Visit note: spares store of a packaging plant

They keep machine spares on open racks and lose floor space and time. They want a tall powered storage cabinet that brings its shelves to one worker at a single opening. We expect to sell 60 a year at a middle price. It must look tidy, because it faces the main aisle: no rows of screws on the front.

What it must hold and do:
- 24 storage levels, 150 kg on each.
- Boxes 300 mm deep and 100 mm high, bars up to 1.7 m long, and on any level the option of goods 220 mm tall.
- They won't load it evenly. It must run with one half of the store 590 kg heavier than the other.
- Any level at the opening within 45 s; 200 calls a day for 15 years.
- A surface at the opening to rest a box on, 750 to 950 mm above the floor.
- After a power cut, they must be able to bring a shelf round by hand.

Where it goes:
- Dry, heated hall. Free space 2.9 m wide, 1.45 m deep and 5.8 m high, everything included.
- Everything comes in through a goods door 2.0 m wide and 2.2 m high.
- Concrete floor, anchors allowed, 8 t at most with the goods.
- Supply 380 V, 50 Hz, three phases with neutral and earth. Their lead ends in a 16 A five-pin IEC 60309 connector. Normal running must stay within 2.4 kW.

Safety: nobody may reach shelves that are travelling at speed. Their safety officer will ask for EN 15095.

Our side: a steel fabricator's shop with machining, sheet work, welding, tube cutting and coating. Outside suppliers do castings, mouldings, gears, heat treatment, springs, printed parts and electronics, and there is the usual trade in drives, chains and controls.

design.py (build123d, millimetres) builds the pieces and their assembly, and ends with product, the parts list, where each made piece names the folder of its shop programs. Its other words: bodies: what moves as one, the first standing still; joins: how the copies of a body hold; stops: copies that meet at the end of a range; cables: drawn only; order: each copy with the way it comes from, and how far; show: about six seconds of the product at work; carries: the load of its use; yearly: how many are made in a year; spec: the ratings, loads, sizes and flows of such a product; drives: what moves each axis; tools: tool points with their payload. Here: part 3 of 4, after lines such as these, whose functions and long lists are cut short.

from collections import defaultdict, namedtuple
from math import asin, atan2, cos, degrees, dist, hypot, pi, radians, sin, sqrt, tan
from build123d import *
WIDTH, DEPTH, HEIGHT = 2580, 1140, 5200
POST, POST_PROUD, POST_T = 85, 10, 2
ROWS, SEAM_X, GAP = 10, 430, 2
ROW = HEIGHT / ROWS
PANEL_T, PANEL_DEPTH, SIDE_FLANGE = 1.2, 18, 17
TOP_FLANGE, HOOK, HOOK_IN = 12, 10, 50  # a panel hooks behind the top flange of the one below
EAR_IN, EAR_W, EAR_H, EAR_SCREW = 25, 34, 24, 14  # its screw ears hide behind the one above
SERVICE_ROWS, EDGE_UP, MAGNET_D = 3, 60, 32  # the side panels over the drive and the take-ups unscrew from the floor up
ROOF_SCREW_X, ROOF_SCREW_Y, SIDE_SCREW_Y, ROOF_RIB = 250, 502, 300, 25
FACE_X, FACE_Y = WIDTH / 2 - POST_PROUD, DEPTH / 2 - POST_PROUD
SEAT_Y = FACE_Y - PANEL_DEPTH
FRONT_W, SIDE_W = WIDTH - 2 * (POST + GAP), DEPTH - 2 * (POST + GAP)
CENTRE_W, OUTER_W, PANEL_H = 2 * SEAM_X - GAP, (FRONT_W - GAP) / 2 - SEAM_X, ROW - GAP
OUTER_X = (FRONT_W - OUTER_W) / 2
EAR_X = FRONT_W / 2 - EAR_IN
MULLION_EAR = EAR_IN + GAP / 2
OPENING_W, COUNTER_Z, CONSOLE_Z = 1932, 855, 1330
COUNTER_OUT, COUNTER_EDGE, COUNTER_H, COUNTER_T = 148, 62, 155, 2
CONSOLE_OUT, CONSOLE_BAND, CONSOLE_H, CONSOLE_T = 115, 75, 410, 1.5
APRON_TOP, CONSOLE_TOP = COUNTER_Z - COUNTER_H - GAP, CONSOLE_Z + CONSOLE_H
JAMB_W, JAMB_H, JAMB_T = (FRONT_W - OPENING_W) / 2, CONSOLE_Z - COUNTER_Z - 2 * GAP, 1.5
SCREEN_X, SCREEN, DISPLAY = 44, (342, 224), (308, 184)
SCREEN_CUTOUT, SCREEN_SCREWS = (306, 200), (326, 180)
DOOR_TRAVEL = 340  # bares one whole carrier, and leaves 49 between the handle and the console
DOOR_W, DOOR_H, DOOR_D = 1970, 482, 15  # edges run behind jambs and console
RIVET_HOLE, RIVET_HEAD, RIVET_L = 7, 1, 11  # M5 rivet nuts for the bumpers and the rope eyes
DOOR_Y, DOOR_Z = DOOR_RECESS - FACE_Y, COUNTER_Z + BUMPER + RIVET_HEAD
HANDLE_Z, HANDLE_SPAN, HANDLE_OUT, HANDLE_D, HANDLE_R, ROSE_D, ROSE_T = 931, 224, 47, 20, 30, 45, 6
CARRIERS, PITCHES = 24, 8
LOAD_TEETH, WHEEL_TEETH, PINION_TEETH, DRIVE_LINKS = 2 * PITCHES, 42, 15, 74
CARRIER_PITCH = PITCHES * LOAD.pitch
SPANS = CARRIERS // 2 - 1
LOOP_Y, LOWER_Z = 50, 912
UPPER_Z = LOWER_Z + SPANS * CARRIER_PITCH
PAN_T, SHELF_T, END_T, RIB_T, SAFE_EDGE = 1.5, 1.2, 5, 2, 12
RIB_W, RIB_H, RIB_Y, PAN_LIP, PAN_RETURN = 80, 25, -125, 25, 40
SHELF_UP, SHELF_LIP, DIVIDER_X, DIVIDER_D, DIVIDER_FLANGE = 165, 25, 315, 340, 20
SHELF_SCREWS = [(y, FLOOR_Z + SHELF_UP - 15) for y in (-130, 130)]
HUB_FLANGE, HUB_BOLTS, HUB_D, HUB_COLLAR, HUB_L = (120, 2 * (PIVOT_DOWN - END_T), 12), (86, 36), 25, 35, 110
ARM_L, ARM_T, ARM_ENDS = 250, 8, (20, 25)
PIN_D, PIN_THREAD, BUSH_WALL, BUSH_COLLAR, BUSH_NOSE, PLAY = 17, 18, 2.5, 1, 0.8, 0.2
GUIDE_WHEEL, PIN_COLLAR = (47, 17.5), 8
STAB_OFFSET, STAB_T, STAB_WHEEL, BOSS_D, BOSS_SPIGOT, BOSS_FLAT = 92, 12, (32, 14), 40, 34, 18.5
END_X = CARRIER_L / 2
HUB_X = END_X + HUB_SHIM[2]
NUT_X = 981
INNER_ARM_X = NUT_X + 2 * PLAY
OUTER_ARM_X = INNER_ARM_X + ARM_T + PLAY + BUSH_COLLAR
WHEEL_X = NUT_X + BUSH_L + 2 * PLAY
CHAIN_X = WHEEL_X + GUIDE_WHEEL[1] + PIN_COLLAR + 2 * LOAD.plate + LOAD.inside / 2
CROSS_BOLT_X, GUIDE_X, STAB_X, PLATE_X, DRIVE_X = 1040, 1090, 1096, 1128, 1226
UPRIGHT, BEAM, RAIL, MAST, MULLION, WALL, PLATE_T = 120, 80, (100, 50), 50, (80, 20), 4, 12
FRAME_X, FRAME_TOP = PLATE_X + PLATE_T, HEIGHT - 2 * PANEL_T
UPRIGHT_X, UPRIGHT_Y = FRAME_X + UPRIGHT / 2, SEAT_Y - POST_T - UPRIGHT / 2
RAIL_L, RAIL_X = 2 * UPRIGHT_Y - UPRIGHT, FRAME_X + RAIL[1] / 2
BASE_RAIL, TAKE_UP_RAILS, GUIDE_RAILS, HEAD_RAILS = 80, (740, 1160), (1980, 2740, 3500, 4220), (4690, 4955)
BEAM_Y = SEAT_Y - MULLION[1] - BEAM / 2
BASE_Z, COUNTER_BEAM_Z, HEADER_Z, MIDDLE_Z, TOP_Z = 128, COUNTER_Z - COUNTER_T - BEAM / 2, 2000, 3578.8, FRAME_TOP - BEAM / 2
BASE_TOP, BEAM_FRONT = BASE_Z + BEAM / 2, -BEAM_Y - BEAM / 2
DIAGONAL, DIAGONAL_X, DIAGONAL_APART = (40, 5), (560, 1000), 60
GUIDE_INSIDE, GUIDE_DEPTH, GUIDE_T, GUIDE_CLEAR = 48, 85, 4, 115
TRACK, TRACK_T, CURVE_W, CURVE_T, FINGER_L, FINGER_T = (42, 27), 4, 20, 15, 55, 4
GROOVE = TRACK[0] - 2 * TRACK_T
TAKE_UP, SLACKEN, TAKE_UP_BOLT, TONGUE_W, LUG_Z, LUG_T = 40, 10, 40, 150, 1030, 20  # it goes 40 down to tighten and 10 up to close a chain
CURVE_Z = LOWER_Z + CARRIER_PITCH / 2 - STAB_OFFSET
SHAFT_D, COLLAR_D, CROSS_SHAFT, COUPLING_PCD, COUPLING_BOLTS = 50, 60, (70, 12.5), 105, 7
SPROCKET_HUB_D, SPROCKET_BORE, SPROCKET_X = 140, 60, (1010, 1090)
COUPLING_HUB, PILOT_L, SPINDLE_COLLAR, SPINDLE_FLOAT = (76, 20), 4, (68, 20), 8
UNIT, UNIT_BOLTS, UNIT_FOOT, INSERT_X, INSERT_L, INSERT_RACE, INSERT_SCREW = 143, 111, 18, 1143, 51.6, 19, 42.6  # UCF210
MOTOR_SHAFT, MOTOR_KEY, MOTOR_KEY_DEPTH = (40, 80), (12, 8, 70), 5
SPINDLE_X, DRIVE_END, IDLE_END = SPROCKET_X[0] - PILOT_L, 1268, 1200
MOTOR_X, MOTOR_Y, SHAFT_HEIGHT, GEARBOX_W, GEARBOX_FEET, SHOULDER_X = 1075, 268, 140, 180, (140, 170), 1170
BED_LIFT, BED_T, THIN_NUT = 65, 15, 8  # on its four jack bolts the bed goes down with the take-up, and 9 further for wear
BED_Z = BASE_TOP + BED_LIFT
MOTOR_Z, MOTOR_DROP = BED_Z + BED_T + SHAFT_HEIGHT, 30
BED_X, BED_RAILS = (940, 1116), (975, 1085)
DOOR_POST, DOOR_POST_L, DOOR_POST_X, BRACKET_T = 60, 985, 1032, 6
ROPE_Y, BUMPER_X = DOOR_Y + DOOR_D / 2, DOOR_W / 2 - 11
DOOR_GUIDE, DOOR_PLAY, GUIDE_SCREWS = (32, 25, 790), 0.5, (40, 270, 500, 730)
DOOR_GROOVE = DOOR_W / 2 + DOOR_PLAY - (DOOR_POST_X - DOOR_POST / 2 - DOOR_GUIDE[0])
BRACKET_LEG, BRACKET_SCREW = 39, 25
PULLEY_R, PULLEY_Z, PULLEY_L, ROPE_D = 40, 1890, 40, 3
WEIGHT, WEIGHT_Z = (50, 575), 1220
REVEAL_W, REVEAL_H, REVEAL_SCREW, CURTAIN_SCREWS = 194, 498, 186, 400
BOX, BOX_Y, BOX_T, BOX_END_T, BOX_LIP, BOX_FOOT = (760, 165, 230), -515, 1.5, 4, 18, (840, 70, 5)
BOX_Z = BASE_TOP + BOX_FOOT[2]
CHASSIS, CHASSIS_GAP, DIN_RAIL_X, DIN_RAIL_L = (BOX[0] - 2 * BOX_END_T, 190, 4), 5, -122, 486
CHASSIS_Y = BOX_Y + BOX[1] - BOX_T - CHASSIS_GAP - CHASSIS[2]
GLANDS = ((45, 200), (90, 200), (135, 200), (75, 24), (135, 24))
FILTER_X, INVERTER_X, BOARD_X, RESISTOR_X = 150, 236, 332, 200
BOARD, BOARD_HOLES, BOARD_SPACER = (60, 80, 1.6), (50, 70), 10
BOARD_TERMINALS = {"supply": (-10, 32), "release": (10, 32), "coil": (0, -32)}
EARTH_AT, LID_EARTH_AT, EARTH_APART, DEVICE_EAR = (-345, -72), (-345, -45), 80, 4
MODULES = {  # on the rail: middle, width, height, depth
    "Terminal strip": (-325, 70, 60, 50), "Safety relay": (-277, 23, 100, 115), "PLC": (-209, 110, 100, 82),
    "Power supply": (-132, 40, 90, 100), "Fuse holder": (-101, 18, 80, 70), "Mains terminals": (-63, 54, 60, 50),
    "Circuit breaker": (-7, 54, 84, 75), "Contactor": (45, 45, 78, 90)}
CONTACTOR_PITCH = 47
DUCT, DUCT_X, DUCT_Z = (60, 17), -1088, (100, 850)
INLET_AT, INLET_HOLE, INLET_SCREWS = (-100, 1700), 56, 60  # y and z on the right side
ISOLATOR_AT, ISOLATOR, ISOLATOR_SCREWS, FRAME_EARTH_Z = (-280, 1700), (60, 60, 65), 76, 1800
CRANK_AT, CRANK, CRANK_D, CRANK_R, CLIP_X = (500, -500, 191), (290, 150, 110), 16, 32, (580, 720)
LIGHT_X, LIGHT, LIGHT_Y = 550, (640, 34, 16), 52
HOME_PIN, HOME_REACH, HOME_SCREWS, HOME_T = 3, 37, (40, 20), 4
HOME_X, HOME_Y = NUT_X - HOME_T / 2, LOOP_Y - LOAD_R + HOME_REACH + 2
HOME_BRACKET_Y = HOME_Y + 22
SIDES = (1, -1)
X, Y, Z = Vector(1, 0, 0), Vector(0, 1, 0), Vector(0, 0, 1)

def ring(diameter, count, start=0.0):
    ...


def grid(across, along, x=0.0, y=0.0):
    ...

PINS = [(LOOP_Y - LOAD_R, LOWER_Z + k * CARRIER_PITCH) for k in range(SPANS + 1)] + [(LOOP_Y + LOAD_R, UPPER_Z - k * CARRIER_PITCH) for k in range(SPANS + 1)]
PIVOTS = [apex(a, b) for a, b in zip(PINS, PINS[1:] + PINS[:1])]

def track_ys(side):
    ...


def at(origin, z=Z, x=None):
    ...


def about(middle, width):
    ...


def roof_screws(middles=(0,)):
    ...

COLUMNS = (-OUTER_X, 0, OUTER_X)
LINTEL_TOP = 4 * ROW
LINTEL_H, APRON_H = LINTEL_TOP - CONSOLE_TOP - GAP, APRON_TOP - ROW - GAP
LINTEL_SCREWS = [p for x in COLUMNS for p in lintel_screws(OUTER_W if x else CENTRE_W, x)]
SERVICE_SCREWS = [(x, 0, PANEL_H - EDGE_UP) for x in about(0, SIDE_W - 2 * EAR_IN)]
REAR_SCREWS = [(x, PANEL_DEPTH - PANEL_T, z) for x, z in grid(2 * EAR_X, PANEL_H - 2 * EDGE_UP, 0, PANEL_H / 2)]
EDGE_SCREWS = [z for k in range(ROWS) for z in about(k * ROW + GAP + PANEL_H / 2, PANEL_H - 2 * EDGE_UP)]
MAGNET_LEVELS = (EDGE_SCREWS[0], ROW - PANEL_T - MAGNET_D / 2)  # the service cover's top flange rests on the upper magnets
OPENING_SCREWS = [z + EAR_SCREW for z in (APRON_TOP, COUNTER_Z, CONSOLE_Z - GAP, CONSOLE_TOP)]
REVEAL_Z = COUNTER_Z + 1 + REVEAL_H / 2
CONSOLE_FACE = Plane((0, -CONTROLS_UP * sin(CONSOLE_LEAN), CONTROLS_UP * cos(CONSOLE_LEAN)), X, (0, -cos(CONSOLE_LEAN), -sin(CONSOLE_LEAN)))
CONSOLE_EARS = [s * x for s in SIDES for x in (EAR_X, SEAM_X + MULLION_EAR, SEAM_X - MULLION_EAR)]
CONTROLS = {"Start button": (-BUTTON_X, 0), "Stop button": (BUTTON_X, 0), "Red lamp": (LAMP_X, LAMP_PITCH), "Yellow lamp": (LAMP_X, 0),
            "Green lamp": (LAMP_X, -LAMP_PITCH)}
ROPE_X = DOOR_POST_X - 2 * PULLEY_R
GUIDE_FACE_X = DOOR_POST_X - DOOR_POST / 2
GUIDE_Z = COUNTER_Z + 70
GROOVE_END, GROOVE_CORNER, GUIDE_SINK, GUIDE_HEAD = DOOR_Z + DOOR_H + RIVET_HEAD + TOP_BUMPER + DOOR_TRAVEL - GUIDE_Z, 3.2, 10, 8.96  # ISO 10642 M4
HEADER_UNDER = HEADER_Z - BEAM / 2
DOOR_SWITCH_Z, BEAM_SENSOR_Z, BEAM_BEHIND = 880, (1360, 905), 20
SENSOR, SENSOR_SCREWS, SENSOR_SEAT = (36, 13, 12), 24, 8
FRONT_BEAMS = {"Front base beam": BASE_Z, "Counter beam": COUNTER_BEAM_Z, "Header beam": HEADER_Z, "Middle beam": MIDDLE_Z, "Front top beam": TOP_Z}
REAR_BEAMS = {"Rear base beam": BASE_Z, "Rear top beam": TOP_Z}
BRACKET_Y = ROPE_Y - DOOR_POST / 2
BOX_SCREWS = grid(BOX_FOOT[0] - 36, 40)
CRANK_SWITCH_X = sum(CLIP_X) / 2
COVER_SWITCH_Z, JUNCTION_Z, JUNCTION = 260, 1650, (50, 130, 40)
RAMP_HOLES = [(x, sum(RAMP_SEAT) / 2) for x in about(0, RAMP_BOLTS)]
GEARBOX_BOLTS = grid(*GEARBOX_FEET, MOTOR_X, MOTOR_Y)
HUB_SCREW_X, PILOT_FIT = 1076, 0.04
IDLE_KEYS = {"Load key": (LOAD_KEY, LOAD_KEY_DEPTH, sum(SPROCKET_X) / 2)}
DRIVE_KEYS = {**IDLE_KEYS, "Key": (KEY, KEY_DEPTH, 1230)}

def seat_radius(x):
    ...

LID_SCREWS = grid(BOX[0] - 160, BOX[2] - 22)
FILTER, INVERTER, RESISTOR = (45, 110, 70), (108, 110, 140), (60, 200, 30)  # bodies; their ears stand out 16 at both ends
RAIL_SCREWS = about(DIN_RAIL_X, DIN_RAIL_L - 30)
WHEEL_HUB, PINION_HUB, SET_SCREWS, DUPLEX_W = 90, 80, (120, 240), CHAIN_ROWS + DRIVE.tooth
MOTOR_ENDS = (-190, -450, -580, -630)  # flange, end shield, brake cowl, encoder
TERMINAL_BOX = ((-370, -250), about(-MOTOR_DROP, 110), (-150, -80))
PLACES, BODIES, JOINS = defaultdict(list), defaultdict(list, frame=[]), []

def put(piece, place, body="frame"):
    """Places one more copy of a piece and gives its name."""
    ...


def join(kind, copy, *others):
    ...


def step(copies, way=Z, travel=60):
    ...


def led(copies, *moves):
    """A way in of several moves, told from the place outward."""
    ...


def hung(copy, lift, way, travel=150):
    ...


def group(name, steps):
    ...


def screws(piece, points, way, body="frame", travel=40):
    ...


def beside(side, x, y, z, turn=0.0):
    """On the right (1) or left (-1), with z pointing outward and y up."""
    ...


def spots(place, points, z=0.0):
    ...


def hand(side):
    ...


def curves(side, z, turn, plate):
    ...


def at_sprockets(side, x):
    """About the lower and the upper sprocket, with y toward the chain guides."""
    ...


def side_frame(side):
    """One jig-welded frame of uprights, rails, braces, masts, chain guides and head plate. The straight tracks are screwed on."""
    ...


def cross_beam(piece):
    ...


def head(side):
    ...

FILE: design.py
def take_up(side):
    """Bearing, lower sprocket and lower track curve on one plate. A screw moves it in its slots; in use four bolts clamp it."""
    out, name = side * X, hand(side)
    on = lambda x: beside(side, x, LOOP_Y, LOWER_Z)
    plate = put("Take-up plate", on(PLATE_X))
    lug = join("weld", put("Take-up lug", Pos(side * RAIL_X, LOOP_Y, LUG_Z)), plate)
    bars = [put("Clamp bar", beside(side, PLATE_X - PLATE_T, LOOP_Y, z)) for z in TAKE_UP_RAILS]
    clamps = [(side * (FRAME_X + RAIL[1]), y, z) for y in about(LOOP_Y, 2 * TAKE_UP_BOLT) for z in TAKE_UP_RAILS]
    under, over = about(TAKE_UP_RAILS[1], RAIL[0])
    shaft = put("Drive spindle" if side > 0 else "Idle spindle", on(SPINDLE_X), "lower shaft")
    keys = [led(put(piece, on(x) * Rot(0, 0, 90 - 90 * s) * Pos(seat_radius(x) - depth, 0), "lower shaft"), s * side * Y * 12,
                out * (200 if x > FRAME_X else -200)) for piece, (_, depth, x) in (DRIVE_KEYS if side > 0 else IDLE_KEYS).items() for s in SIDES]
    walls = curves(side, LOWER_Z, 180, plate)
    fingers = [join("weld", put("Track finger", beside(side, FRAME_X - TRACK[1], y + run * inward * (GROOVE + CURVE_W) / 2, CURVE_Z)), wall)
               for run, y in zip(SIDES, track_ys(side)) for inward, wall in zip(SIDES, walls["put"])]
    return [
        group(f"{name} take-up", [step(plate), step(lug, out), walls, step(fingers)]), led(f"@{name} take-up", -out * 55, -Z * 330, -out * 200),
        step(bars, -out), screws("Clamp bolt", clamps, out, travel=150),
        step(put("Take-up nut", at((side * RAIL_X, LOOP_Y, under), -Z)), out), screws("Take-up screw", [(side * RAIL_X, LOOP_Y, LUG_Z + 258)], Z, travel=200),
        screws("Take-up nut", [(side * RAIL_X, LOOP_Y, over)], Z, travel=100),
        step([put("Bearing housing", on(FRAME_X)), put("Bearing insert", on(INSERT_X), "lower shaft")], out, 150),
        screws("Bearing bolt", spots(on(FRAME_X + UNIT_FOOT), grid(UNIT_BOLTS, UNIT_BOLTS)), out),
        step(shaft, -out, 250), *keys,
        step(put("Lower sprocket", on(SPROCKET_X[0]), "lower shaft"), -out, 120),
        *set_screws(on(HUB_SCREW_X), SPROCKET_BORE, "lower shaft", "Hub screw", 35)]


def ramps(side):
    places = at_sprockets(side, GUIDE_X - GUIDE_DEPTH)
    return [step([put("Wheel ramp", place) for place in places], -side * X),
            screws("Ramp bolt", [p for place in places for p in spots(place, RAMP_HOLES)], -side * X)]


def cross_shaft():
    """Both spindles are slid outward to let it in, then back into its pilot bores. The carriers are levelled before the bolts are tightened."""
    tube = put("Cross shaft", beside(1, 0, LOOP_Y, LOWER_Z), "lower shaft")
    ends = {s: beside(s, SPROCKET_X[0] - PLATE_T, LOOP_Y, LOWER_Z) for s in SIDES}
    flanges = [step(join("weld", put("Shaft flange", place, "lower shaft"), tube), s * X) for s, place in ends.items()]
    aside = {f"{piece}-{k + 1}": [(PILOT_L + 1) * (1 if place.position.X > 0 else -1), 0, 0]
             for piece in ("Drive spindle", "Idle spindle", "Lower sprocket", "Hub screw", *DRIVE_KEYS) for k, place in enumerate(PLACES[piece])}
    return [group("cross shaft", [step(tube), *flanges]), {**led("@cross shaft", -Z * 40, Y * 700), "aside": aside},
            *[screws("Coupling bolt", [p], -s * X, "lower shaft", 150) for s, place in ends.items() for p in spots(place, ring(COUPLING_PCD, COUPLING_BOLTS))],
            *[k for s in SIDES for k in set_screws(beside(s, INSERT_X + INSERT_SCREW, LOOP_Y, LOWER_Z), SHAFT_D, "lower shaft", "Insert screw", 10)]]


def set_screws(place, shaft, body, piece="Set screw", length=20):
    ways = [Plane(place * Rot(0, 0, angle)).x_dir for angle in SET_SCREWS]
    return [screws(piece, [place.position + way * (shaft / 2 + length)], way, body, max(25, 1.5 * length)) for way in ways]


def drive():
    """The load reverses, so the chain has no sprung idler: it is set tight by jacking the bed."""
    top = BED_Z + BED_T
    bed = put("Bed plate", Pos(MOTOR_X, 0, BED_Z))
    rails = [join("weld", put("Bed rail", Pos(x, 0, BED_Z - RAIL[0] / 2)), bed) for x in BED_RAILS]
    jacks = lambda z: [(x, s * BEAM_Y, z) for x in BED_RAILS for s in SIDES]
    motor, pinion, wheel = beside(1, MOTOR_X, MOTOR_Y, MOTOR_Z), beside(1, DRIVE_X, MOTOR_Y, MOTOR_Z), beside(1, DRIVE_X, LOOP_Y, LOWER_Z)
    unit = [put(piece, motor) for piece in ("Gearbox", "Motor", "Brake", "Encoder")] + [put("Output shaft", motor, "motor output")]
    return [
        screws("Jack nut", jacks(BED_Z - THIN_NUT), Z, travel=60),
        group("bed", [step(bed), step(rails, -Z)]), hung("@bed", 60, -X, 300), screws("Bed nut", jacks(top), Z),
        step(unit, -X, 400), *[led(put("Gearbox bolt", Pos(x, y, top + 23)), Z * 40, X * 3 * (x - MOTOR_X)) for x, y in GEARBOX_BOLTS],
        step(put("Motor sprocket", pinion, "motor output"), X, 120), *set_screws(pinion, MOTOR_SHAFT[0], "motor output"),
        step(put("Drive sprocket", wheel, "lower shaft"), X, 120), *set_screws(wheel, SHAFT_D, "lower shaft"),
        {"put": [put("Drive chain", wheel)], "in_place": "wound"}]


def pin_body(side, k):
    """What carries chain pin k during one index: a straight run, or the sprocket that it has just reached."""
    k %= CARRIERS
    if k == CARRIERS - 1:
        return "lower shaft"
    return f"{hand(side)} " + ("front run" if k < SPANS else "upper sprocket" if k == SPANS else "rear run")


def in_turn(k):
    return pin_body(1, k) != pin_body(1, k + 1)


def arm_body(side, k, which):
    """Every inner arm is a hinged link; it holds the outer arm still along a straight run."""
    return f"{hand(side)} {which} arm {k + 1}" if in_turn(k) or which == "inner" else pin_body(side, k)


def suspension(side):
    """One load chain with its wheels, arms, stabilisers and hubs. Everything goes on from inside."""
    way, every = -side * X, range(CARRIERS)
    chain = [put("Load chain", beside(side, CHAIN_X, LOOP_Y, LOWER_Z))] + [put("Chain pin", beside(side, NUT_X, *PINS[k]), pin_body(side, k)) for k in every]
    order = [{"put": chain, "in_place": "wound"}, step([put("Guide wheel", beside(side, WHEEL_X, *PINS[k]), pin_body(side, k)) for k in every], way, 80)]

    def arm(which, k, x, pin, piece, place, pressed_from):
        body = arm_body(side, k, which)
        plate = put("Load arm", at((side * x, *pin), side * X, (0, PIVOTS[k][0] - pin[0], PIVOTS[k][1] - pin[1])), body)
        return group(f"{which} arm {hand(side)} {k + 1}", [step(plate), step(join("press", put(piece, place, body), plate), pressed_from)])

    def fit(kind, travel):
        return [step(f"@{kind} {hand(side)} {k + 1}", way, travel) for k in every]

    bolts = []
    for k, pivot in enumerate(PIVOTS):
        body, ahead, tag = f"carrier {k + 1}", PINS[(k + 1) % CARRIERS], f"{hand(side)} {k + 1}"
        boss = put("Stabiliser boss", beside(side, WHEEL_X, *pivot), body)
        plate = join("weld", put("Stabiliser arm", beside(side, STAB_X, *pivot, -45), body), boss)
        tip = pivot[0] + side * STAB_OFFSET, pivot[1] - STAB_OFFSET
        wheel = [step(put("Stabiliser wheel", beside(side, STAB_X + STAB_T, *tip), body), -way), screws("Wheel nut", [(side * STAB_X, *tip)], way, body)]
        flange = put("Hub flange", beside(side, HUB_X, *pivot), body)
        pin = join("weld", put("Hub pin", beside(side, HUB_X, *pivot), body), flange)
        order += [group(f"stabiliser {tag}", [step(boss), step(plate, -way), *wheel]), group(f"hub {tag}", [step(flange), step(pin, -way)]),
                  arm("outer", k, OUTER_ARM_X, ahead, "Pivot bush", beside(side, NUT_X + PLAY, *pivot), way),
                  arm("inner", k, INNER_ARM_X, PINS[k], "Pin bush", at((side * (WHEEL_X - PLAY), *PINS[k]), way), -way)]
        facing = Y if k >= SPANS else -Y
        bolts.append(screws("Cross bolt", [Vector(side * CROSS_BOLT_X, *pivot) + facing * BOSS_FLAT], facing, body, 50))
    order += [*fit("stabiliser", 150), *fit("outer arm", 200), *fit("inner arm", 200)]
    if side < 0:
        order.append(step(put("Home target", beside(side, NUT_X - HOME_T, *PINS[HOME_PIN], 180), pin_body(side, HOME_PIN)), way))
    nuts = [put("Lock nut", at((side * (NUT_X - HOME_T * (side < 0 and k == HOME_PIN)), *PINS[k]), way), pin_body(side, k)) for k in every]
    return [*order, step(nuts, way), *fit("hub", 120), *bolts]


def carrier(k):
    """Spot- and stitch-welded, then slid in on its saddles between the two hubs, and shimmed."""
    (y, z), body = PIVOTS[k], f"carrier {k + 1}"
    pan, shelf = put("Carrier pan", Pos(0, y, z), body), put("Carrier shelf", Pos(0, y, z), body)
    rib = join("weld", put("Carrier rib", Pos(0, y, z), body), pan)
    dividers = [join("weld", put("Divider", Pos(s * DIVIDER_X, y, z) * Rot(0, 0, 90 - 90 * s), body), shelf) for s in SIDES]
    places = {s: beside(s, END_X - END_T, y, z) for s in SIDES}
    ends = [step(join("weld", put("Carrier end", place, body), pan, rib), s * X) for s, place in places.items()]
    fixings = [screws("Panel screw", spots(place, SHELF_SCREWS, -SHELF_T), -s * X, body) for s, place in places.items()]
    way = -Y if k < SPANS else Y
    way_in = step(f"@{body}", way, 800) if k else hung(f"@{body}", 40, way, 600)  # the first comes over the counter beam
    return [group(f"shelf {k + 1}", [step(shelf), step(dividers, -Z)]),
            group(body, [step(pan), step(rib, -Z), *ends, hung(f"@shelf {k + 1}", PAN_LIP + 5, -Y, 400), *fixings]), way_in,
            step([put("Hub shim", beside(s, END_X, y, z), body) for s in SIDES], way, 800),
            *[screws("Hub bolt", spots(place, grid(*HUB_BOLTS)), -s * X, body) for s, place in places.items()]]


def flat_sensor(piece, point, way, along):
    place = at(point, way, along)
    return [step(put(piece, place), way, 20), screws("Sensor screw", spots(place, [(x, 0) for x in about(0, SENSOR_SCREWS)], SENSOR_SEAT), way, travel=20)]


def earth_stud(point, way, t):
    return [screws("Earth screw", [point], way), screws("Panel nut", [Vector(point) - way * t], -way, travel=15)]


ON_CHASSIS = at((0, CHASSIS_Y, BOX_Z + BOX[2] / 2), -Y, X)


def control_box():
    shell = put("Box shell", Pos(0, BOX_Y, BOX_Z))
    ends = [join("weld", put("Box end", beside(1, s * (BOX[0] - BOX_END_T) / 2, BOX_Y, BOX_Z)), shell) for s in SIDES]
    steps = [step(shell), step(join("weld", put("Box foot", Pos(0, -BEAM_Y, BASE_TOP)), shell), -Z), step(ends[0], X), step(ends[1], -X),
             step(join("weld", put("Mounting plate", ON_CHASSIS), *ends), -Y, 220)]
    steps += [screws("Cable gland", [(s * BOX[0] / 2, BOX_Y + y, BOX_Z + z) for y, z in GLANDS], s * X) for s in SIDES]
    rail = put("DIN rail", ON_CHASSIS * Pos(DIN_RAIL_X, 0))
    steps += [step(rail, -Y, 220), screws("Panel screw", spots(ON_CHASSIS, [(x, 0) for x in RAIL_SCREWS], 1), -Y),
              screws("Earth screw", spots(ON_CHASSIS, [EARTH_AT]), -Y)]
    devices = [(piece, size[0]) for piece, size in MODULES.items()] + [("Contactor", MODULES["Contactor"][0] + CONTACTOR_PITCH)]
    steps += [step(join("snap", put(piece, ON_CHASSIS * Pos(x, 0)), rail), -Y, 220) for piece, x in devices]
    for piece, x, size in (("Line filter", FILTER_X, FILTER), ("Inverter", INVERTER_X, INVERTER)):
        steps += [step(put(piece, ON_CHASSIS * Pos(x, 0)), -Y, 220),
                  screws("Panel screw", spots(ON_CHASSIS, [(x, y) for y in about(0, size[1] + 16)], DEVICE_EAR), -Y)]
    holes = grid(*BOARD_HOLES, BOARD_X)
    lid, top = at((0, BOX_Y, BOX_Z + BOX[2] / 2), -Y, X), at((RESISTOR_X, BOX_Y + BOX[1] / 2, BOX_Z + BOX[2]), Z, Y)
    steps += [screws("Board spacer", spots(ON_CHASSIS, holes), -Y), step(put("Brake board", ON_CHASSIS * Pos(BOARD_X, 0, BOARD_SPACER)), -Y, 220),
              screws("Board screw", spots(ON_CHASSIS, holes, BOARD_SPACER + BOARD[2]), -Y),
              step(put("Braking resistor", top)), screws("Tapping screw", spots(top, [(0, y) for y in about(0, RESISTOR[1] + 16)], 2), Z),
              group("lid", [step(put("Box lid", lid)), *earth_stud(spots(lid, [LID_EARTH_AT], BOX_T)[0], -Y, BOX_T)]),
              step("@lid", -Y), screws("Tapping screw", spots(lid, LID_SCREWS, BOX_T), -Y)]
    return [group("control box", steps), step("@control box", -Y, 400), screws("Bracket screw", [(x, y - BEAM_Y, BOX_Z) for x, y in BOX_SCREWS], Z)]


def home_sensor():
    z, y = PINS[HOME_PIN][1], HOME_BRACKET_Y
    return [group("home sensor", [step(put("Sensor bracket", at((-FRAME_X, y, z), -Z, -X))), screws("Home sensor", [(-HOME_X, HOME_Y, z)], Y),
                                  screws("Sensor nut", [(-HOME_X, y, z)], -Y), screws("Sensor nut", [(-HOME_X, y + WALL, z)], Y)]),
            step("@home sensor", X, 200), screws("Panel screw", [(WALL - FRAME_X, y + HOME_SCREWS[0], v) for v in about(z, HOME_SCREWS[1])], X, travel=300)]


def hand_crank():
    clips = [put("Crank clip", Pos(x, CRANK_AT[1], BASE_TOP)) for x in CLIP_X]
    crank = join("snap", put("Hand crank", Pos(*CRANK_AT)), *clips)
    return [
        *flat_sensor("Safety switch", (CRANK_SWITCH_X, CRANK_AT[1], BASE_TOP), Z, X),
        step(clips), screws("Panel screw", [(x, CRANK_AT[1], BASE_TOP + DEVICE_EAR) for x in CLIP_X], Z),
        group("crank", [step(crank), step(join("weld", put("Crank socket", at(CRANK_AT, -X, Y)), crank), -X)]), step("@crank")]

def on_wall(way, along, z):
    """A panel's place on the wall that faces way."""
    return at(way * (FACE_X if way.X else FACE_Y) + X * along + Z * z, Z, Z.cross(way))


def ear_screws(place, xs, height, t, way):
    return screws("Panel screw", [(place * Pos(x, PANEL_DEPTH - t, height + EAR_SCREW)).position for x in xs], way)


def hang(piece, way, along, z, width, height=PANEL_H, t=PANEL_T):
    place = on_wall(way, along, z + GAP)
    return [hung(put(piece, place), HOOK + 2, way), ear_screws(place, about(0, width - 2 * EAR_IN), height, t, way)]


def upside_down(way, along, top):
    return on_wall(way, along, top) * Rot(0, 180, 0)


def fix(piece, way, along, z, width):
    place, xs = on_wall(way, along, z + GAP), about(0, width - 2 * EAR_IN)
    return [step(put(piece, place), way, 150), *[ear_screws(p, xs, PANEL_H, PANEL_T, way) for p in (place, upside_down(way, along, z + ROW))]]


def front_row(kind, z, height):
    return [s for x in COLUMNS for s in hang(f"{'Outer' if x else 'Centre'} {kind}", -Y, x, z, OUTER_W if x else CENTRE_W, height)]


def corner_posts():
    order = []
    for k, (sx, sy) in enumerate(((1, 1), (-1, 1), (-1, -1), (1, -1))):
        corner, way = Pos(sx * UPRIGHT_X, sy * UPRIGHT_Y) * Rot(0, 0, 90 * k), Vector(sx, sy).normalized()
        upper = put("Upper post", corner * Pos(0, 0, HEIGHT / 2))
        cap = join("weld", put("Post cap", corner * Pos(0, 0, FRAME_TOP)), upper)
        order += [step(put("Lower post", corner), way, 200), group(f"post {k + 1}", [step(upper), step(cap)]), step(f"@post {k + 1}", way, 200)]
    return order


def mullions(piece, *levels):
    return [step([put(piece, Pos(s * SEAM_X, BEAM_FRONT - MULLION[1] / 2)) for s in SIDES], -Y),
            screws("Bracket screw", [(s * SEAM_X, BEAM_FRONT - WALL, z) for s in SIDES for z in levels], -Y)]


def diagonals():
    order, (inner, outer) = [], DIAGONAL_X
    for s in SIDES:
        for ends in (((outer, HEADER_Z), (inner, MIDDLE_Z)), ((inner + DIAGONAL_APART, MIDDLE_Z), (outer + DIAGONAL_APART, TOP_Z))):
            a, b = (Vector(s * x, BEAM_FRONT, z) for x, z in ends)
            order += [step(put("Diagonal", at(a, -Y, b - a)), -Y), screws("Bracket screw", [p - Y * DIAGONAL[1] for p in (a, b)], -Y)]
    return order


def duct():
    return [step(put("Cable duct", Pos(DUCT_X, BEAM_FRONT)), -Y), screws("Panel screw", [(DUCT_X, BEAM_FRONT - 2, z) for z in (BASE_Z, COUNTER_BEAM_Z)], -Y),
            *flat_sensor("Safety switch", (-SEAM_X - MULLION_EAR, -SEAT_Y, COVER_SWITCH_Z), -Y, Z)]


def counter():
    place = on_wall(-Y, 0, COUNTER_Z)
    top = put("Counter", place)
    ribs = [join("weld", put("Counter rib", beside(1, s * x - COUNTER_T / 2, -FACE_Y, COUNTER_Z)), top)
            for x in (SEAM_X, (FRONT_W - COUNTER_T) / 2) for s in SIDES]
    soffit = join("weld", put("Counter soffit", place), top, *ribs)
    return [*front_row("apron panel", ROW, APRON_H), group("counter", [step(top), step(ribs, -Z), step(soffit, -Z, 120)]),
            hung("@counter", 35, -Y, 300), ear_screws(place, about(0, 2 * EAR_X), 0, COUNTER_T, -Y)]


def door():
    leaf = put("Door leaf", Pos(0, DOOR_Y, DOOR_Z), "door")
    stiffener = join("weld", put("Door stiffener", Pos(0, DOOR_Y + PANEL_T, HANDLE_Z), "door"), leaf)
    roses, top = about(0, HANDLE_SPAN), DOOR_Z + DOOR_H

    def in_rivet_nuts(piece, x, z, way):
        holes = [Vector(s * x, ROPE_Y, z) for s in SIDES]
        return [step([join("crimp", put("Rivet nut", at(p, way), "door"), leaf) for p in holes], way),
                screws(piece, [p + way * RIVET_HEAD for p in holes], way, "door")]

    order = [group("door leaf", [
        step(leaf), step(stiffener, Y), step(join("weld", put("Door back", at((0, DOOR_Y + DOOR_D, DOOR_Z), -Y, X), "door"), leaf, stiffener), Y),
        screws("Handle rose", [(x, DOOR_Y, HANDLE_Z) for x in roses], -Y, "door"), step(put("Handle", at((0, DOOR_Y - ROSE_T, HANDLE_Z), -Y, X), "door"), -Y),
        screws("Handle screw", [(x, DOOR_Y + 2 * PANEL_T, HANDLE_Z) for x in roses], Y, "door"),
        *in_rivet_nuts("Eye bolt", ROPE_X, top, Z), *in_rivet_nuts("Top bumper", BUMPER_X, top, Z), *in_rivet_nuts("Bumper", BUMPER_X, DOOR_Z, -Z)])]
    for s in SIDES:
        x, name = s * DOOR_POST_X, hand(s)
        tube = put("Door post", Pos(x, ROPE_Y, COUNTER_Z) * Rot(0, 0, 90 - 90 * s))
        brackets = [join("weld", put(piece, Pos(x, BRACKET_Y, z)), tube) for piece, z in (("Post foot", COUNTER_Z), ("Pulley bracket", HEADER_UNDER))]
        guide, axle = at((s * GUIDE_FACE_X, ROPE_Y, GUIDE_Z), -s * X, Z), [(x - s * PULLEY_R, BRACKET_Y, PULLEY_Z)]
        order.append(group(f"{name} door post", [
            step(tube), step(brackets, -Y), step(put("Door guide", guide), -s * X),
            screws("Guide screw", spots(guide, [(u, 0) for u in GUIDE_SCREWS], DOOR_GUIDE[0] - DOOR_GROOVE - (GUIDE_SINK - GUIDE_HEAD) / 2), -s * X),
            *flat_sensor("Safety switch", (s * GUIDE_FACE_X, ROPE_Y, DOOR_SWITCH_Z), -s * X, Z),
            *[k for z in BEAM_SENSOR_Z for k in flat_sensor("Beam sensor", (s * GUIDE_FACE_X, ROPE_Y + BEAM_BEHIND, z), -s * X, Z)],
            step(put("Counterweight", Pos(x, ROPE_Y, WEIGHT_Z), f"{name} weight"), Z, 650),
            screws("Eye bolt", [(x, ROPE_Y, WEIGHT_Z + WEIGHT[1])], Z, f"{name} weight", 250),
            step(put("Pulley", at(Vector(axle[0]) + Y * PLAY, Y), f"{name} pulley"), Y), screws("Shoulder screw", axle, Y, travel=70),
            screws("Pulley nut", [Vector(axle[0]) - Y * BRACKET_T], -Y)]))
    y = BRACKET_Y - BRACKET_SCREW
    return [*order, group("door set", [step("@door leaf"), *[step(f"@{hand(s)} door post", s * X) for s in SIDES]]), step("@door set", -Y, 400),
            screws("Bracket screw", [(s * DOOR_POST_X, y, COUNTER_Z + WALL) for s in SIDES], Z),
            screws("Bracket screw", [(x, y, HEADER_UNDER - BRACKET_T) for s in SIDES for x in about(s * DOOR_POST_X, 2 * PULLEY_R)], -Z)]


def jambs():
    order = []
    for s in SIDES:
        edge, heights = s * OPENING_W / 2, about(REVEAL_Z, CURTAIN_SCREWS)
        reveal = put("Reveal", at((edge, -SEAT_Y, REVEAL_Z), s * Z, s * X))
        nut = join("weld", put("Panel nut", at((edge + s * EAR_IN, POST_T - SEAT_Y, OPENING_SCREWS[2]), Y)), reveal)
        order += [group(f"{hand(s)} reveal", [step(reveal), step(nut, Y),
                                              step(put("Light curtain", Pos(edge + s * 18, POST_T - SEAT_Y, REVEAL_Z)), Y),
                                              screws("Panel screw", [(edge + s * 18, -SEAT_Y, z) for z in heights], -Y)]),
                  step(f"@{hand(s)} reveal", -Y, 300), screws("Panel screw", [(edge + s * REVEAL_SCREW, -SEAT_Y, z) for z in heights], -Y),
                  *hang("Jamb", -Y, edge + s * JAMB_W / 2, COUNTER_Z, JAMB_W, JAMB_H, JAMB_T)]
    return order


ON_CONSOLE = on_wall(-Y, 0, CONSOLE_Z) * CONSOLE_FACE.location


def console():
    place, out = on_wall(-Y, 0, CONSOLE_Z), CONSOLE_FACE.z_dir
    shell, screen = put("Console", place), put("Touchscreen", ON_CONSOLE * Pos(SCREEN_X, 0))
    steps = [step(shell), *[step(join("weld", put("Console cap", beside(1, (s * (FRONT_W - CONSOLE_T) - CONSOLE_T) / 2, -FACE_Y, CONSOLE_Z)), shell),
                                 s * X) for s in SIDES],
             step([join("press", put("Clinch nut", at(p, -Z)), shell) for p in spots(place, LINTEL_SCREWS, CONSOLE_H - CONSOLE_T)], -Z, 20),
             step([screen, join("glue", put("Display", ON_CONSOLE * Pos(SCREEN_X, 0)), screen)], out),
             screws("Panel screw", spots(ON_CONSOLE, grid(*SCREEN_SCREWS, SCREEN_X), -CONSOLE_T), -out),
             step([put(piece, ON_CONSOLE * Pos(*point)) for piece, point in CONTROLS.items()], out),
             screws("Ring nut", spots(ON_CONSOLE, CONTROLS.values(), -CONSOLE_T), -out, travel=60),
             step([put("Work light", place * Pos(s * LIGHT_X, LIGHT_Y, CONSOLE_T)) for s in SIDES]),
             screws("Panel screw", spots(place, [(x, LIGHT_Y) for s in SIDES for x in about(s * LIGHT_X, LIGHT[0] - 20)]), -Z)]
    junction = at((-SEAM_X, -SEAT_Y, JUNCTION_Z), -Y, X)
    return [step(put("Junction block", junction), -Y), screws("Panel screw", spots(junction, [(0, v) for v in about(0, JUNCTION[1] + 16)], DEVICE_EAR), -Y),
            group("console", steps), step("@console", -Y, 300), ear_screws(place, CONSOLE_EARS, CONSOLE_H, CONSOLE_T, -Y)]


def rear_screws(row):
    return screws("Panel screw", [(on_wall(Y, 0, row * ROW + GAP) * Pos(p)).position for p in REAR_SCREWS], Y)


def mains():
    order = [screws("Earth screw", [(UPRIGHT_X, -RAIL_L / 2, FRAME_EARTH_Z)], Y), *fix("Switch panel", X, 0, SERVICE_ROWS * ROW, SIDE_W),
             *earth_stud((FACE_X, INLET_AT[0] + EARTH_APART, INLET_AT[1]), X, PANEL_T)]
    for piece, point, apart in (("Isolator", ISOLATOR_AT, ISOLATOR_SCREWS), ("Mains inlet", INLET_AT, INLET_SCREWS)):
        place = beside(1, FACE_X, *point)
        order += [step(put(piece, place), X, 80), screws("Tapping screw", spots(place, grid(apart, apart), DEVICE_EAR), X)]
    return order


def cladding():
    """Front and sides from their key panels up, so that every panel hides the screws of the one below."""
    order = fix("Side key panel", -X, 0, SERVICE_ROWS * ROW, SIDE_W)
    for x in COLUMNS:
        order += fix(f"{'Outer' if x else 'Centre'} key panel", -Y, x, LINTEL_TOP, OUTER_W if x else CENTRE_W)
    for row in range(ROWS - 1):
        order += [step(put("Rear panel" if row else "Rear bottom panel", on_wall(Y, 0, row * ROW + GAP)), Y), rear_screws(row)]
        if row > SERVICE_ROWS:
            order += [*hang("Side panel", X, 0, row * ROW, SIDE_W), *hang("Side panel", -X, 0, row * ROW, SIDE_W)]
        if row * ROW > LINTEL_TOP:
            order += front_row("panel", row * ROW, PANEL_H)
    order += [step(put("Roof end panel" if x else "Roof centre panel", Pos(x, 0, FRAME_TOP) * Rot(0, 0, 180 * (x < 0)))) for x in COLUMNS]
    tops = [("Rear", Y, 0), ("Side", X, 0), ("Side", -X, 0)] + [("Outer" if x else "Centre", -Y, x) for x in COLUMNS]
    order += [hung(put(f"{kind} top panel", on_wall(way, x, HEIGHT - PANEL_H)), HOOK + 2, way, 200) for kind, way, x in tops]
    holes = [(x, s * ROOF_SCREW_Y) for x in roof_screws(COLUMNS) for s in SIDES] + grid(2 * RAIL_X, 2 * SIDE_SCREW_Y)
    return [*order, rear_screws(ROWS - 1), screws("Panel screw", [(x, y, HEIGHT) for x, y in holes], Z)]


def swung_in(copy, place, way):
    """Hooked under the panel above, and swung down flush."""
    return {**step(copy, way, 200), "turn": {"at": list(place.position), "axis": list(way.cross(Z)), "angle": 40}}


def hatches():
    """Fixed guards over the drive, the take-ups and the door ropes, from the key panels down. Each hooks into the one above and has two screws."""
    order = []
    for s in SIDES:
        way, name = s * X, f"{hand(s)} service panel"
        for row in range(SERVICE_ROWS, 1, -1):
            place = upside_down(way, 0, row * ROW)
            order += [hung(put("Side panel", place), -HOOK - 2, way), ear_screws(place, about(0, SIDE_W - 2 * EAR_IN), PANEL_H, PANEL_T, way)]
        place = upside_down(way, 0, ROW)
        cover, holes = put("Side service panel", place), [(place * Pos(p)).position for p in SERVICE_SCREWS]
        spacers = [join("weld", put("Panel spacer", at(p - way * (PANEL_DEPTH + PANEL_T) / 2, way)), cover) for p in holes]
        order += [group(name, [step(cover), step(spacers, -way)]), swung_in(f"@{name}", place, way), screws("Service screw", holes, way)]
    for x in COLUMNS:
        place = upside_down(-Y, x, LINTEL_TOP)
        order.append(swung_in(put(f"{'Outer' if x else 'Centre'} lintel panel", place), place, -Y))
    return [*order, screws("Panel screw", spots(on_wall(-Y, 0, CONSOLE_TOP), LINTEL_SCREWS, PANEL_T), Z)]


def service_cover():
    """Three panels spot-welded into one cover, over the control box and the crank. When it comes off, a switch stops the drive."""
    panels = {x: put(f"{'Outer' if x else 'Centre'} service panel", on_wall(-Y, x, GAP)) for x in COLUMNS}
    seats = [(SEAM_X + MULLION_EAR, z) for z in MAGNET_LEVELS] + [(EAR_X, z) for z in EDGE_SCREWS[:2]]
    magnets = [join("magnet", put("Pot magnet", at((s * x, -SEAT_Y, z), -Y)), panels[s * OUTER_X]) for s in SIDES for x, z in seats]
    wings = [step(join("weld", panels[s * OUTER_X], panels[0]), s * X) for s in SIDES]
    return [step(magnets, -Y), group("service cover", [step(panels[0]), *wings]), step("@service cover", -Y, 200)]


LATE_BEAMS = ("Middle beam", "Header beam")  # they go in after the carriers
CARRIER_STEPS = [carrier(k) for k in range(CARRIERS)]
ORDER = [*side_frame(1), *side_frame(-1), *[s for piece in (*REAR_BEAMS, *FRONT_BEAMS) if piece not in LATE_BEAMS for s in cross_beam(piece)],
         *head(1), *head(-1), *take_up(1), *take_up(-1), *cross_shaft(), *ramps(1), *ramps(-1), *drive(), *home_sensor(),
         *suspension(1), *suspension(-1),
         *[s for steps in CARRIER_STEPS[SPANS:][::-1] + CARRIER_STEPS[:SPANS] for s in steps],
         *[s for piece in LATE_BEAMS for s in cross_beam(piece)], *control_box(), *hand_crank(),
         *corner_posts(), *mullions("Lower mullion", BASE_Z, COUNTER_BEAM_Z), *duct(), *counter(), *door(),
         *mullions("Upper mullion", HEADER_Z, MIDDLE_Z, TOP_Z), *diagonals(), *jambs(), *console(), *mains(), *cladding(), *hatches(), *service_cover()]


# ---------------------------------------------------------------- motion
# The chains are endless. Half a turn of the lower shaft is one index: it brings every pin, arm and carrier to its
# neighbour's place, and the same motion repeats. The four straight runs are listed as slides over that one index
ARM_SWING = {-1: [-2, 110], 1: [-2, 74]}  # a carrier turns all round on its arm: these are its swings into a turn and out of it


def hinge(name, on, point, axis=X, **more):
    return {"name": name, "type": "hinge", "on": on, "moves": name, "at": list(point), "axis": list(axis), **more}


def slide(name, point, axis, travel, **more):
    return {"name": name, "type": "slide", "on": "frame", "moves": name, "at": list(point), "axis": list(axis), "range": [0, travel], **more}


def nth(piece, side, k=0, each=1):
    """The name of copy k on one side; the right side comes first."""
    return f"{piece}-{k + 1 + each * (side < 0)}"


def motion():
    joints = [hinge("motor output", "frame", (SHOULDER_X - 20, MOTOR_Y, MOTOR_Z), -X), hinge("lower shaft", "frame", (INSERT_X + 20, LOOP_Y, LOWER_Z), -X),
              slide("door", (0, ROPE_Y, DOOR_Z), Z, DOOR_TRAVEL)]
    couples = [{"follows": "lower shaft", "drive": "motor output", "ratio": PINION_TEETH / WHEEL_TEETH,
                "between": ["Drive sprocket-1", "Motor sprocket-1"], "belt": "Drive chain-1"}]
    loops, followers = [], []
    for s in SIDES:
        name, sprocket, chain = hand(s), nth("Lower sprocket", s), nth("Load chain", s)
        joints += [hinge(f"{name} upper sprocket", "frame", (s * CHAIN_X, LOOP_Y, UPPER_Z), -X),
                   slide(f"{name} weight", (s * DOOR_POST_X, ROPE_Y, WEIGHT_Z), -Z, DOOR_TRAVEL),
                   hinge(f"{name} pulley", "frame", (s * (DOOR_POST_X - PULLEY_R), ROPE_Y, PULLEY_Z), Y)]
        couples += [{"follows": f"{name} upper sprocket", "drive": "lower shaft", "ratio": 1, "between": [nth("Upper sprocket", s), sprocket], "belt": chain},
                    {"follows": f"{name} weight", "drive": "door", "ratio": 1, "cable": True}]
        for k, way in ((SPANS // 2, Z), (SPANS + 1 + SPANS // 2, -Z)):
            joints.append(slide(pin_body(s, k), (s * (WHEEL_X + GUIDE_WHEEL[1] / 2), *PINS[k]), way, CARRIER_PITCH))
            couples.append({"follows": pin_body(s, k), "drive": "lower shaft", "ratio": CARRIER_PITCH / 180,
                            "between": [sprocket, nth("Chain pin", s, k, CARRIERS)], "belt": chain})
        for k in range(CARRIERS):
            for which, x, pin in [("inner", INNER_ARM_X, k)] + [("outer", OUTER_ARM_X, k + 1)] * in_turn(k):
                joints.append(hinge(arm_body(s, k, which), pin_body(s, pin), (s * (x + ARM_T / 2), *PINS[pin % CARRIERS])))
                if (s, which) != (1, "outer"):
                    loops.append({"between": [arm_body(s, k, which), f"carrier {k + 1}"], "at": [s * (x + ARM_T / 2), *PIVOTS[k]], "axis": list(X)})
    for k, (y, z) in enumerate(PIVOTS):
        upper, s = k <= SPANS, 1 if k in (SPANS, CARRIERS - 1) else -1
        joints.append(hinge(f"carrier {k + 1}", arm_body(1, k, "outer"), (OUTER_ARM_X, y, z), range=ARM_SWING[s] if in_turn(k) else [-180, 180]))
        # Both stabiliser wheels run between two walls all the way round, with no spring, and keep the carrier level.
        if in_turn(k):
            followers.append({"joint": f"carrier {k + 1}", "between": [nth("Stabiliser wheel", s, k, CARRIERS),
                                                                       f"Outer curve-{(1 if upper else 3) + (s < 0)}"], "toward": s if upper else -s})
        else:
            loops.append({"between": ["frame", f"carrier {k + 1}"], "type": "slot",
                          "at": [STAB_X + STAB_T + STAB_WHEEL[1] / 2, y + STAB_OFFSET, z - STAB_OFFSET], "axis": list(X), "along": list(Z)})
    return {"joints": joints, "couples": couples, "loops": loops, "followers": followers}


INDEX = 180 * WHEEL_TEETH / PINION_TEETH  # degrees of the motor's output for one carrier
SPEED, CREEP = 180, 42  # degrees a second: 127 mm/s behind the shut door, 30 mm/s while it is open


# ---------------------------------------------------------------- ropes and wiring
BEND = 3.6  # radius, in cable diameters
ON_RAIL = {**MODULES, "Second contactor": (MODULES["Contactor"][0] + CONTACTOR_PITCH, *MODULES["Contactor"][1:]),
           "Line filter": (FILTER_X, *FILTER), "Inverter": (INVERTER_X, *INVERTER)}
RAIL_Z = BOX_Z + BOX[2] / 2
POWER, NEUTRAL, CONTROL, SIGNAL, EARTH = "black rubber", "#6fb0e0 plastic", "#2450a8 plastic", "grey plastic", "#8fb02a plastic"


def cable(d, finish, *corners):
    """Laid from corner to corner, with a bend at each."""
    corners = [Vector(p) for p in corners]
    ways = [(b - a).normalized() for a, b in zip(corners, corners[1:])]
    points = [(corners[0], ways[0])]
    for corner, come, go in zip(corners[1:], ways, ways[1:]):
        reach = BEND * d * tan(radians(come.get_angle(go)) / 2)
        points += [(corner - come * reach, come), (corner + go * reach, go)] if reach > 0.1 else []
    return {"d": d, "finish": finish, "through": [["frame", list(p), list(way)] for p, way in [*points, (corners[-1], ways[-1])]]}


def terminal(device, end, along=0, back=0):
    """On top of a device in the control box (1), or under it (-1)."""
    x, _, height, depth = ON_RAIL[device]
    return x + along, CHASSIS_Y - depth + 28 + back, RAIL_Z + end * height / 2


def board_terminal(name):
    return tuple(spots(ON_CHASSIS * Pos(BOARD_X, 0), [BOARD_TERMINALS[name]], BOARD_SPACER + BOARD[2] + 3)[0])


def link(d, finish, a, b, lane):
    return cable(d, finish, a, (*a[:2], RAIL_Z + lane), (*b[:2], RAIL_Z + lane), b)


def lead_out(start, side, gland, turn=40, beyond=120):
    """From a terminal through a gland of the control box."""
    y, z = BOX_Y + GLANDS[gland][0], BOX_Z + GLANDS[gland][1]
    return start, (*start[:2], z), (side * (BOX[0] / 2 - turn), y, z), (side * (BOX[0] / 2 + beyond), y, z)


def box_wiring():
    earth, strip = spots(ON_CHASSIS, [EARTH_AT], 2)[0], terminal("Terminal strip", -1, -20)
    slack = [(8 - BOX_T, LID_EARTH_AT[1]), (25, LID_EARTH_AT[1]), (25, 55), (60, 55), (60, 0), (CHASSIS_Y - BOX_Y - MODULES["Terminal strip"][3], 0)]
    return [
        # three phases to the motor
        link(6, POWER, terminal("Mains terminals", 1, 10), terminal("Circuit breaker", 1), 68),
        link(6, POWER, terminal("Circuit breaker", -1), terminal("Line filter", -1), -80),
        link(6, POWER, terminal("Line filter", 1), terminal("Inverter", 1, -40), 79),
        link(6, POWER, terminal("Inverter", -1, -20), terminal("Contactor", -1), -79),
        link(6, POWER, terminal("Contactor", 1), terminal("Second contactor", 1), 64),
        # phase and neutral of the power supply
        link(3, POWER, terminal("Circuit breaker", -1, -18), terminal("Fuse holder", -1), -58),
        link(3, POWER, terminal("Fuse holder", 1), terminal("Power supply", 1), 60),
        link(3, NEUTRAL, terminal("Mains terminals", 1, -15), terminal("Power supply", 1, 10, 50), 60),
        # 24 V and signals
        link(4, CONTROL, terminal("Power supply", -1), terminal("Terminal strip", -1, 20), -76),
        link(4, CONTROL, terminal("Power supply", -1, -12), terminal("PLC", -1, 20), -67),
        link(4, CONTROL, terminal("Terminal strip", 1, 20), terminal("Safety relay", 1, -7), 67),
        link(4, SIGNAL, terminal("Terminal strip", -1, 28), terminal("PLC", -1, -40), -67),
        link(4, SIGNAL, terminal("PLC", 1, 40), terminal("Inverter", 1, -15), 92),
        # safety relay: both coils, both mirror contacts, the inverter's safe inputs, and its state to the PLC
        link(3, CONTROL, terminal("Safety relay", 1, -2), terminal("Second contactor", 1, 15), 107),
        link(3, CONTROL, terminal("Safety relay", 1, 3), terminal("Contactor", 1, -15), 102),
        link(3, SIGNAL, terminal("Safety relay", -1, -4, 75), terminal("Second contactor", -1, -15, 50), -104),
        link(3, SIGNAL, terminal("Safety relay", -1, 4, 75), terminal("Contactor", -1, -15, 50), -99),
        link(3, CONTROL, terminal("Safety relay", -1, 8, -6), terminal("Inverter", -1, -40), -100),
        link(3, SIGNAL, terminal("Safety relay", 1, 0, 75), terminal("PLC", 1, -35, 42), 64),
        # brake: the coil's own circuit runs through the fourth pole of both contactors
        link(3, SIGNAL, terminal("PLC", 1, 25), board_terminal("release"), 97),
        link(3, CONTROL, terminal("Power supply", 1, -10, 60), board_terminal("supply"), 76),
        link(3, CONTROL, board_terminal("coil"), terminal("Contactor", -1, 15, 40), -76),
        link(3, CONTROL, terminal("Contactor", 1, 15, 40), terminal("Second contactor", 1, 15, 40), 56),
        # earth
        link(3, EARTH, terminal("Mains terminals", -1, -20, 14), terminal("Terminal strip", -1, 0, 14), -80),
        cable(3, EARTH, strip, Vector(strip) - Z * 8, earth + Z * 16, earth + Z * 4),
        cable(3, EARTH, *[(LID_EARTH_AT[0], BOX_Y + y, RAIL_Z + z) for y, z in slack])]


def mains_wiring():
    (y, z), (switch, _), x = INLET_AT, ISOLATOR_AT, FACE_X - 30
    lead, behind, turn = lead_out(terminal("Mains terminals", -1, back=-4), -1, 4), FRAME_X + 30, -BOX[0]
    (*_, back, low), upright = lead[-1], -RAIL_L / 2
    return [
        cable(10, POWER, (x, y, z), (behind, y, z), (behind, switch, z), (FACE_X - ISOLATOR[2], switch, z)),
        cable(10, POWER, *lead, (turn, back, low), (turn, back, 8), (turn, switch, 8), (x, switch, 8), (x, switch, z - ISOLATOR[1] / 2)),
        cable(3, EARTH, (x, y, z + 15), (UPRIGHT_X, y, z + 15), (UPRIGHT_X, y, FRAME_EARTH_Z), (UPRIGHT_X, upright + 3, FRAME_EARTH_Z)),
        cable(3, EARTH, (x, y + 15, z), (UPRIGHT_X, y + 15, z), (UPRIGHT_X, y + EARTH_APART, z), (FACE_X - 8, y + EARTH_APART, z))]


def machine_wiring():
    home, axis = PINS[HOME_PIN][1], MOTOR_Z - MOTOR_DROP
    wall, between = -FRAME_X - RAIL[1] - 4, LOOP_Y + 20
    box_x, box_y = MOTOR_X + sum(TERMINAL_BOX[2]) / 2, MOTOR_Y + TERMINAL_BOX[0][0]
    cowl, encoder = (MOTOR_Y + sum(MOTOR_ENDS[k:k + 2]) / 2 for k in (1, 2))
    (_, high), _, (back, _), (middle, _), _ = [(BOX_Y + u, BOX_Z + v) for u, v in GLANDS]
    resistor, switch = (BOX_Y + BOX[1] / 2 - 18, BOX_Z + BOX[2] + 20), (-SEAM_X - MULLION_EAR, -SEAT_Y - SENSOR[2] / 2)
    crank, on_beam = CRANK_SWITCH_X - SENSOR[0] / 2, BASE_TOP + SENSOR[2] / 2
    return [
        cable(9, "#e07a1c plastic", *lead_out(terminal("Second contactor", -1), 1, 3), (box_x - 200, middle, axis - 30), (box_x, middle, axis - 30),
              (box_x, box_y, axis - 30)),
        cable(6, CONTROL, *lead_out(terminal("Second contactor", -1, 15, 32), 1, 4), (MOTOR_X - 180, cowl, axis), (MOTOR_X - 98, cowl, axis)),
        cable(6, SIGNAL, *lead_out(terminal("Inverter", 1, 10), 1, 1), (MOTOR_X - 120, encoder, axis), (MOTOR_X - 40, encoder, axis)),
        cable(6, POWER, *lead_out(terminal("Inverter", 1, 40), 1, 0, beyond=50), (BOX[0] / 2 + 50, *resistor), (RESISTOR_X + RESISTOR[1] / 2, *resistor)),
        cable(6, SIGNAL, *lead_out(terminal("Safety relay", 1, 8), 1, 2, beyond=90), (CRANK_AT[0] - 30, CRANK_AT[1] + 30, on_beam),
              (CLIP_X[0] + 10, CRANK_AT[1] + 30, on_beam),
              (crank - 12, CRANK_AT[1], on_beam), (crank, CRANK_AT[1], on_beam)),
        cable(6, SIGNAL, *lead_out(terminal("Safety relay", -1), -1, 3), (-BOX[0] / 2 - 120, middle, COVER_SWITCH_Z + 50),
              (switch[0] - 60, switch[1], COVER_SWITCH_Z + 50),
              (*switch, COVER_SWITCH_Z + 50), (*switch, COVER_SWITCH_Z + SENSOR[0] / 2)),
        cable(6, SIGNAL, *lead_out(terminal("PLC", 1, -45), -1, 1), (-700, middle, high - 60), (DUCT_X, back, high - 60), (wall, back, high - 60),
              (wall, back, home - 100), (wall, between, home - 100),
              (8 - PLATE_X, between, home - 100), (8 - PLATE_X, between, home), (-HOME_X, between, home), (-HOME_X, HOME_Y + 55, home))]


def console_wiring():
    def riser(lead, x, rise, top):
        (*_, y, z), duct = lead[-1], BEAM_FRONT - DUCT[1] / 2
        return *lead, (DUCT_X + 200, y, z + rise), (DUCT_X + 70, duct, z + rise), (x, duct, z + rise), (x, duct, top)

    def behind(point, depth):
        return spots(ON_CONSOLE, [point], -depth - 22) + spots(ON_CONSOLE, [point], -depth)

    y, sensor, edge = -SEAT_Y - 23, GUIDE_FACE_X - SENSOR[2] / 2, SCREEN_X + 1 - SCREEN_CUTOUT[0] / 2
    switch = DOOR_SWITCH_Z + SENSOR[0] / 2
    wires = [cable(10, SIGNAL, *riser(lead_out(terminal("Terminal strip", 1, 8), -1, 2, 20), DUCT_X - 16, 0, CONSOLE_Z + 200),
                   (-SEAM_X - 200, BEAM_FRONT - DUCT[1] / 2, CONSOLE_Z + 200), (-SEAM_X, y, CONSOLE_Z + 200), (-SEAM_X, y, JUNCTION_Z - JUNCTION[1] / 2)),
             cable(6, "#2e9a48 plastic", *riser(lead_out(terminal("PLC", 1, -20), -1, 0), DUCT_X + 16, 25, CONSOLE_Z + 120),
                   *spots(ON_CONSOLE, [(edge - 80, -40), (edge, -40)], -20))]
    for s in SIDES:
        ends = [behind((SCREEN_X, 40), 34)] if s > 0 else []
        ends += [behind(point, 40 if "lamp" in piece else 45) for piece, point in CONTROLS.items() if point[0] * s > 0]
        ends += [[(s * (LIGHT_X + 250), LIGHT_Y - FACE_Y, CONSOLE_Z + CONSOLE_T + LIGHT[2] + up) for up in (50, 0)],
                 [(s * (OPENING_W / 2 + 18), POST_T - SEAT_Y + 22, CONSOLE_Z + 5 + up) for up in (240, 0)],
                 [(s * sensor, ROPE_Y - forward, z) for forward, z in ((30, CONSOLE_Z + 240), (30, switch + 16), (0, switch + 16), (0, switch))]]
        ends.sort(key=lambda end: abs(Vector(end[0]).X))
        start, lanes = JUNCTION[0] / 2 * s - SEAM_X, [JUNCTION_Z - 30 + 10 * k for k in range(len(ends) + 2)]
        wires += [cable(4, CONTROL, (start, y, z), (Vector(end[0]).X, y, z), *end) for z, end in zip(lanes, ends)]
        for lane, z, back in zip(lanes[-2:], BEAM_SENSOR_Z, (ROPE_Y + 38, ROPE_Y + 46)):
            round_post = [(start, y), (s * (DOOR_POST_X + 36), y), (s * (DOOR_POST_X + 36), back), (s * sensor, back)]
            down = [(s * sensor, v, z + SENSOR[0] / 2 + up) for v, up in ((back, 120), (ROPE_Y + BEAM_BEHIND, 40), (ROPE_Y + BEAM_BEHIND, 0))]
            wires.append(cable(4, CONTROL, *[(*p, lane) for p in round_post], *down))
    return wires


def door_rope(side):
    eye, weight = DOOR_Z + DOOR_H + RIVET_HEAD + 17, WEIGHT_Z + WEIGHT[1] + 17
    points = [("door", ROPE_X, eye, Z), ("frame", ROPE_X, PULLEY_Z, Z), ("frame", ROPE_X + PULLEY_R, PULLEY_Z + PULLEY_R, side * X),
              ("frame", DOOR_POST_X, PULLEY_Z, -Z), (f"{hand(side)} weight", DOOR_POST_X, weight, -Z)]
    return {"d": ROPE_D, "finish": "steel", "through": [[body, [side * x, ROPE_Y, z], list(way)] for body, x, z, way in points]}


# ---------------------------------------------------------------- list of pieces
WHITE, RED, GREY, PALE, ZINC = "#ecedea paint", "#e8221c paint", "#70757a paint", "#cfd2cc paint", "zinc steel"
SHEET, S235, S355 = "steel DC01", "mild steel S235", "structural steel S355"
MADE = [  # material, finish, pieces
    (SHEET, WHITE, ["Centre panel", "Outer panel", "Centre top panel", "Outer top panel",
                    "Centre key panel", "Outer key panel", "Side key panel", "Switch panel", "Centre lintel panel", "Outer lintel panel",
                    "Centre apron panel", "Outer apron panel", "Centre service panel", "Outer service panel", "Side panel", "Side service panel",
                    "Side top panel", "Rear panel", "Rear bottom panel", "Rear top panel", "Roof centre panel", "Roof end panel", "Reveal", "Console",
                    "Console cap", "Counter", "Counter rib", "Counter soffit", "Door leaf", "Door stiffener", "Door back"]),
    (S235, WHITE, ["Panel spacer"]),
    (SHEET, RED, ["Lower post", "Upper post", "Post cap", "Jamb"]),
    (SHEET, PALE, ["Carrier pan", "Carrier rib", "Carrier shelf", "Divider", "Box shell", "Box lid", "Mounting plate"]),
    (S235, PALE, ["Carrier end", "Box end", "Box foot"]),
    (S235, GREY, ["Front right upright", "Front left upright", "Rear right upright", "Rear left upright", "Foot", "Side rail", "Sensor rail",
                  "Take-up rail", "Top rail", "Head brace", "Mast", *FRONT_BEAMS, *REAR_BEAMS, "Beam plate", "Diagonal", "Lower mullion",
                  "Upper mullion", "Chain guide", "Ramp seat", "Bed plate", "Bed rail", "Track rail", "Door post", "Post foot", "Pulley bracket",
                  "Upright sleeve", "Beam sleeve", "Rail sleeve", "Thread boss"]),
    (S355, GREY, ["Lower track", "Upper track", "Track finger", "Guide horn", "Inner curve", "Outer curve", "Head plate", "Take-up plate",
                  "Take-up lug", "Cross shaft", "Shaft flange"]),
    (S355, ZINC, ["Load arm", "Hub flange", "Hub pin", "Stabiliser boss", "Stabiliser arm", "Wheel ramp", "Clamp bar"]),
    (S235, ZINC, ["Sensor bracket", "Home target", "Counterweight", "Hand crank", "Crank socket", "Hub shim"]),
    ("steel C45", "blackened steel", ["Lower sprocket", "Upper sprocket"]),
    ("alloy steel 42CrMo4", "blackened steel", ["Upper axle", "Drive spindle", "Idle spindle"]),
    ("phosphor bronze", "bronze", ["Pin bush", "Pivot bush"]),
    ("stainless steel 304", "stainless steel", ["Handle", "Handle rose"]),
    ("acetal (POM)", "white plastic", ["Door guide", "Pulley"]),
    ("FR4", "green plastic", ["Brake board"]),
]


def thread(d, pitch, start, end, male=False):
    return {"male": male, "d": d, "pitch": pitch, "from": list(start), "to": list(end)}


def set_screw_threads(inside, outside, z=0.0):
    return [thread(10, 1.5, *[X.rotate(Axis.Z, angle) * d / 2 + Z * z for d in (inside, outside)]) for angle in SET_SCREWS]


def unit(name, finish, grams, *threads, material="steel"):
    return {"bought": name, "finish": finish, "material": material, "grams": grams, **({"threads": list(threads)} if threads else {})}


def device(name, finish, grams, *threads):
    return unit(name, finish, grams, *threads, material="PC V0")


GEARMOTOR = "helical-bevel geared motor 380 V 2.2 kW, 48:1, 30 rpm, with 24 V 28 N m spring brake, varistor, self-resetting hand release and encoder"
LOAD_CHAIN = "roller chain 28A-1, 170 kN, 192 links, made to order with every 8th pin extended to a 17 mm stud"
HMI = "touchscreen panel 14 inch 24 V 18 W"
BOUGHT = {
    "Gearbox": unit(GEARMOTOR, "#35597f paint", 30000, material="cast iron"),
    "Motor": unit(GEARMOTOR, "#35597f paint", 24000, material="aluminium"),
    "Brake": unit(GEARMOTOR, "#2b4868 paint", 6000),
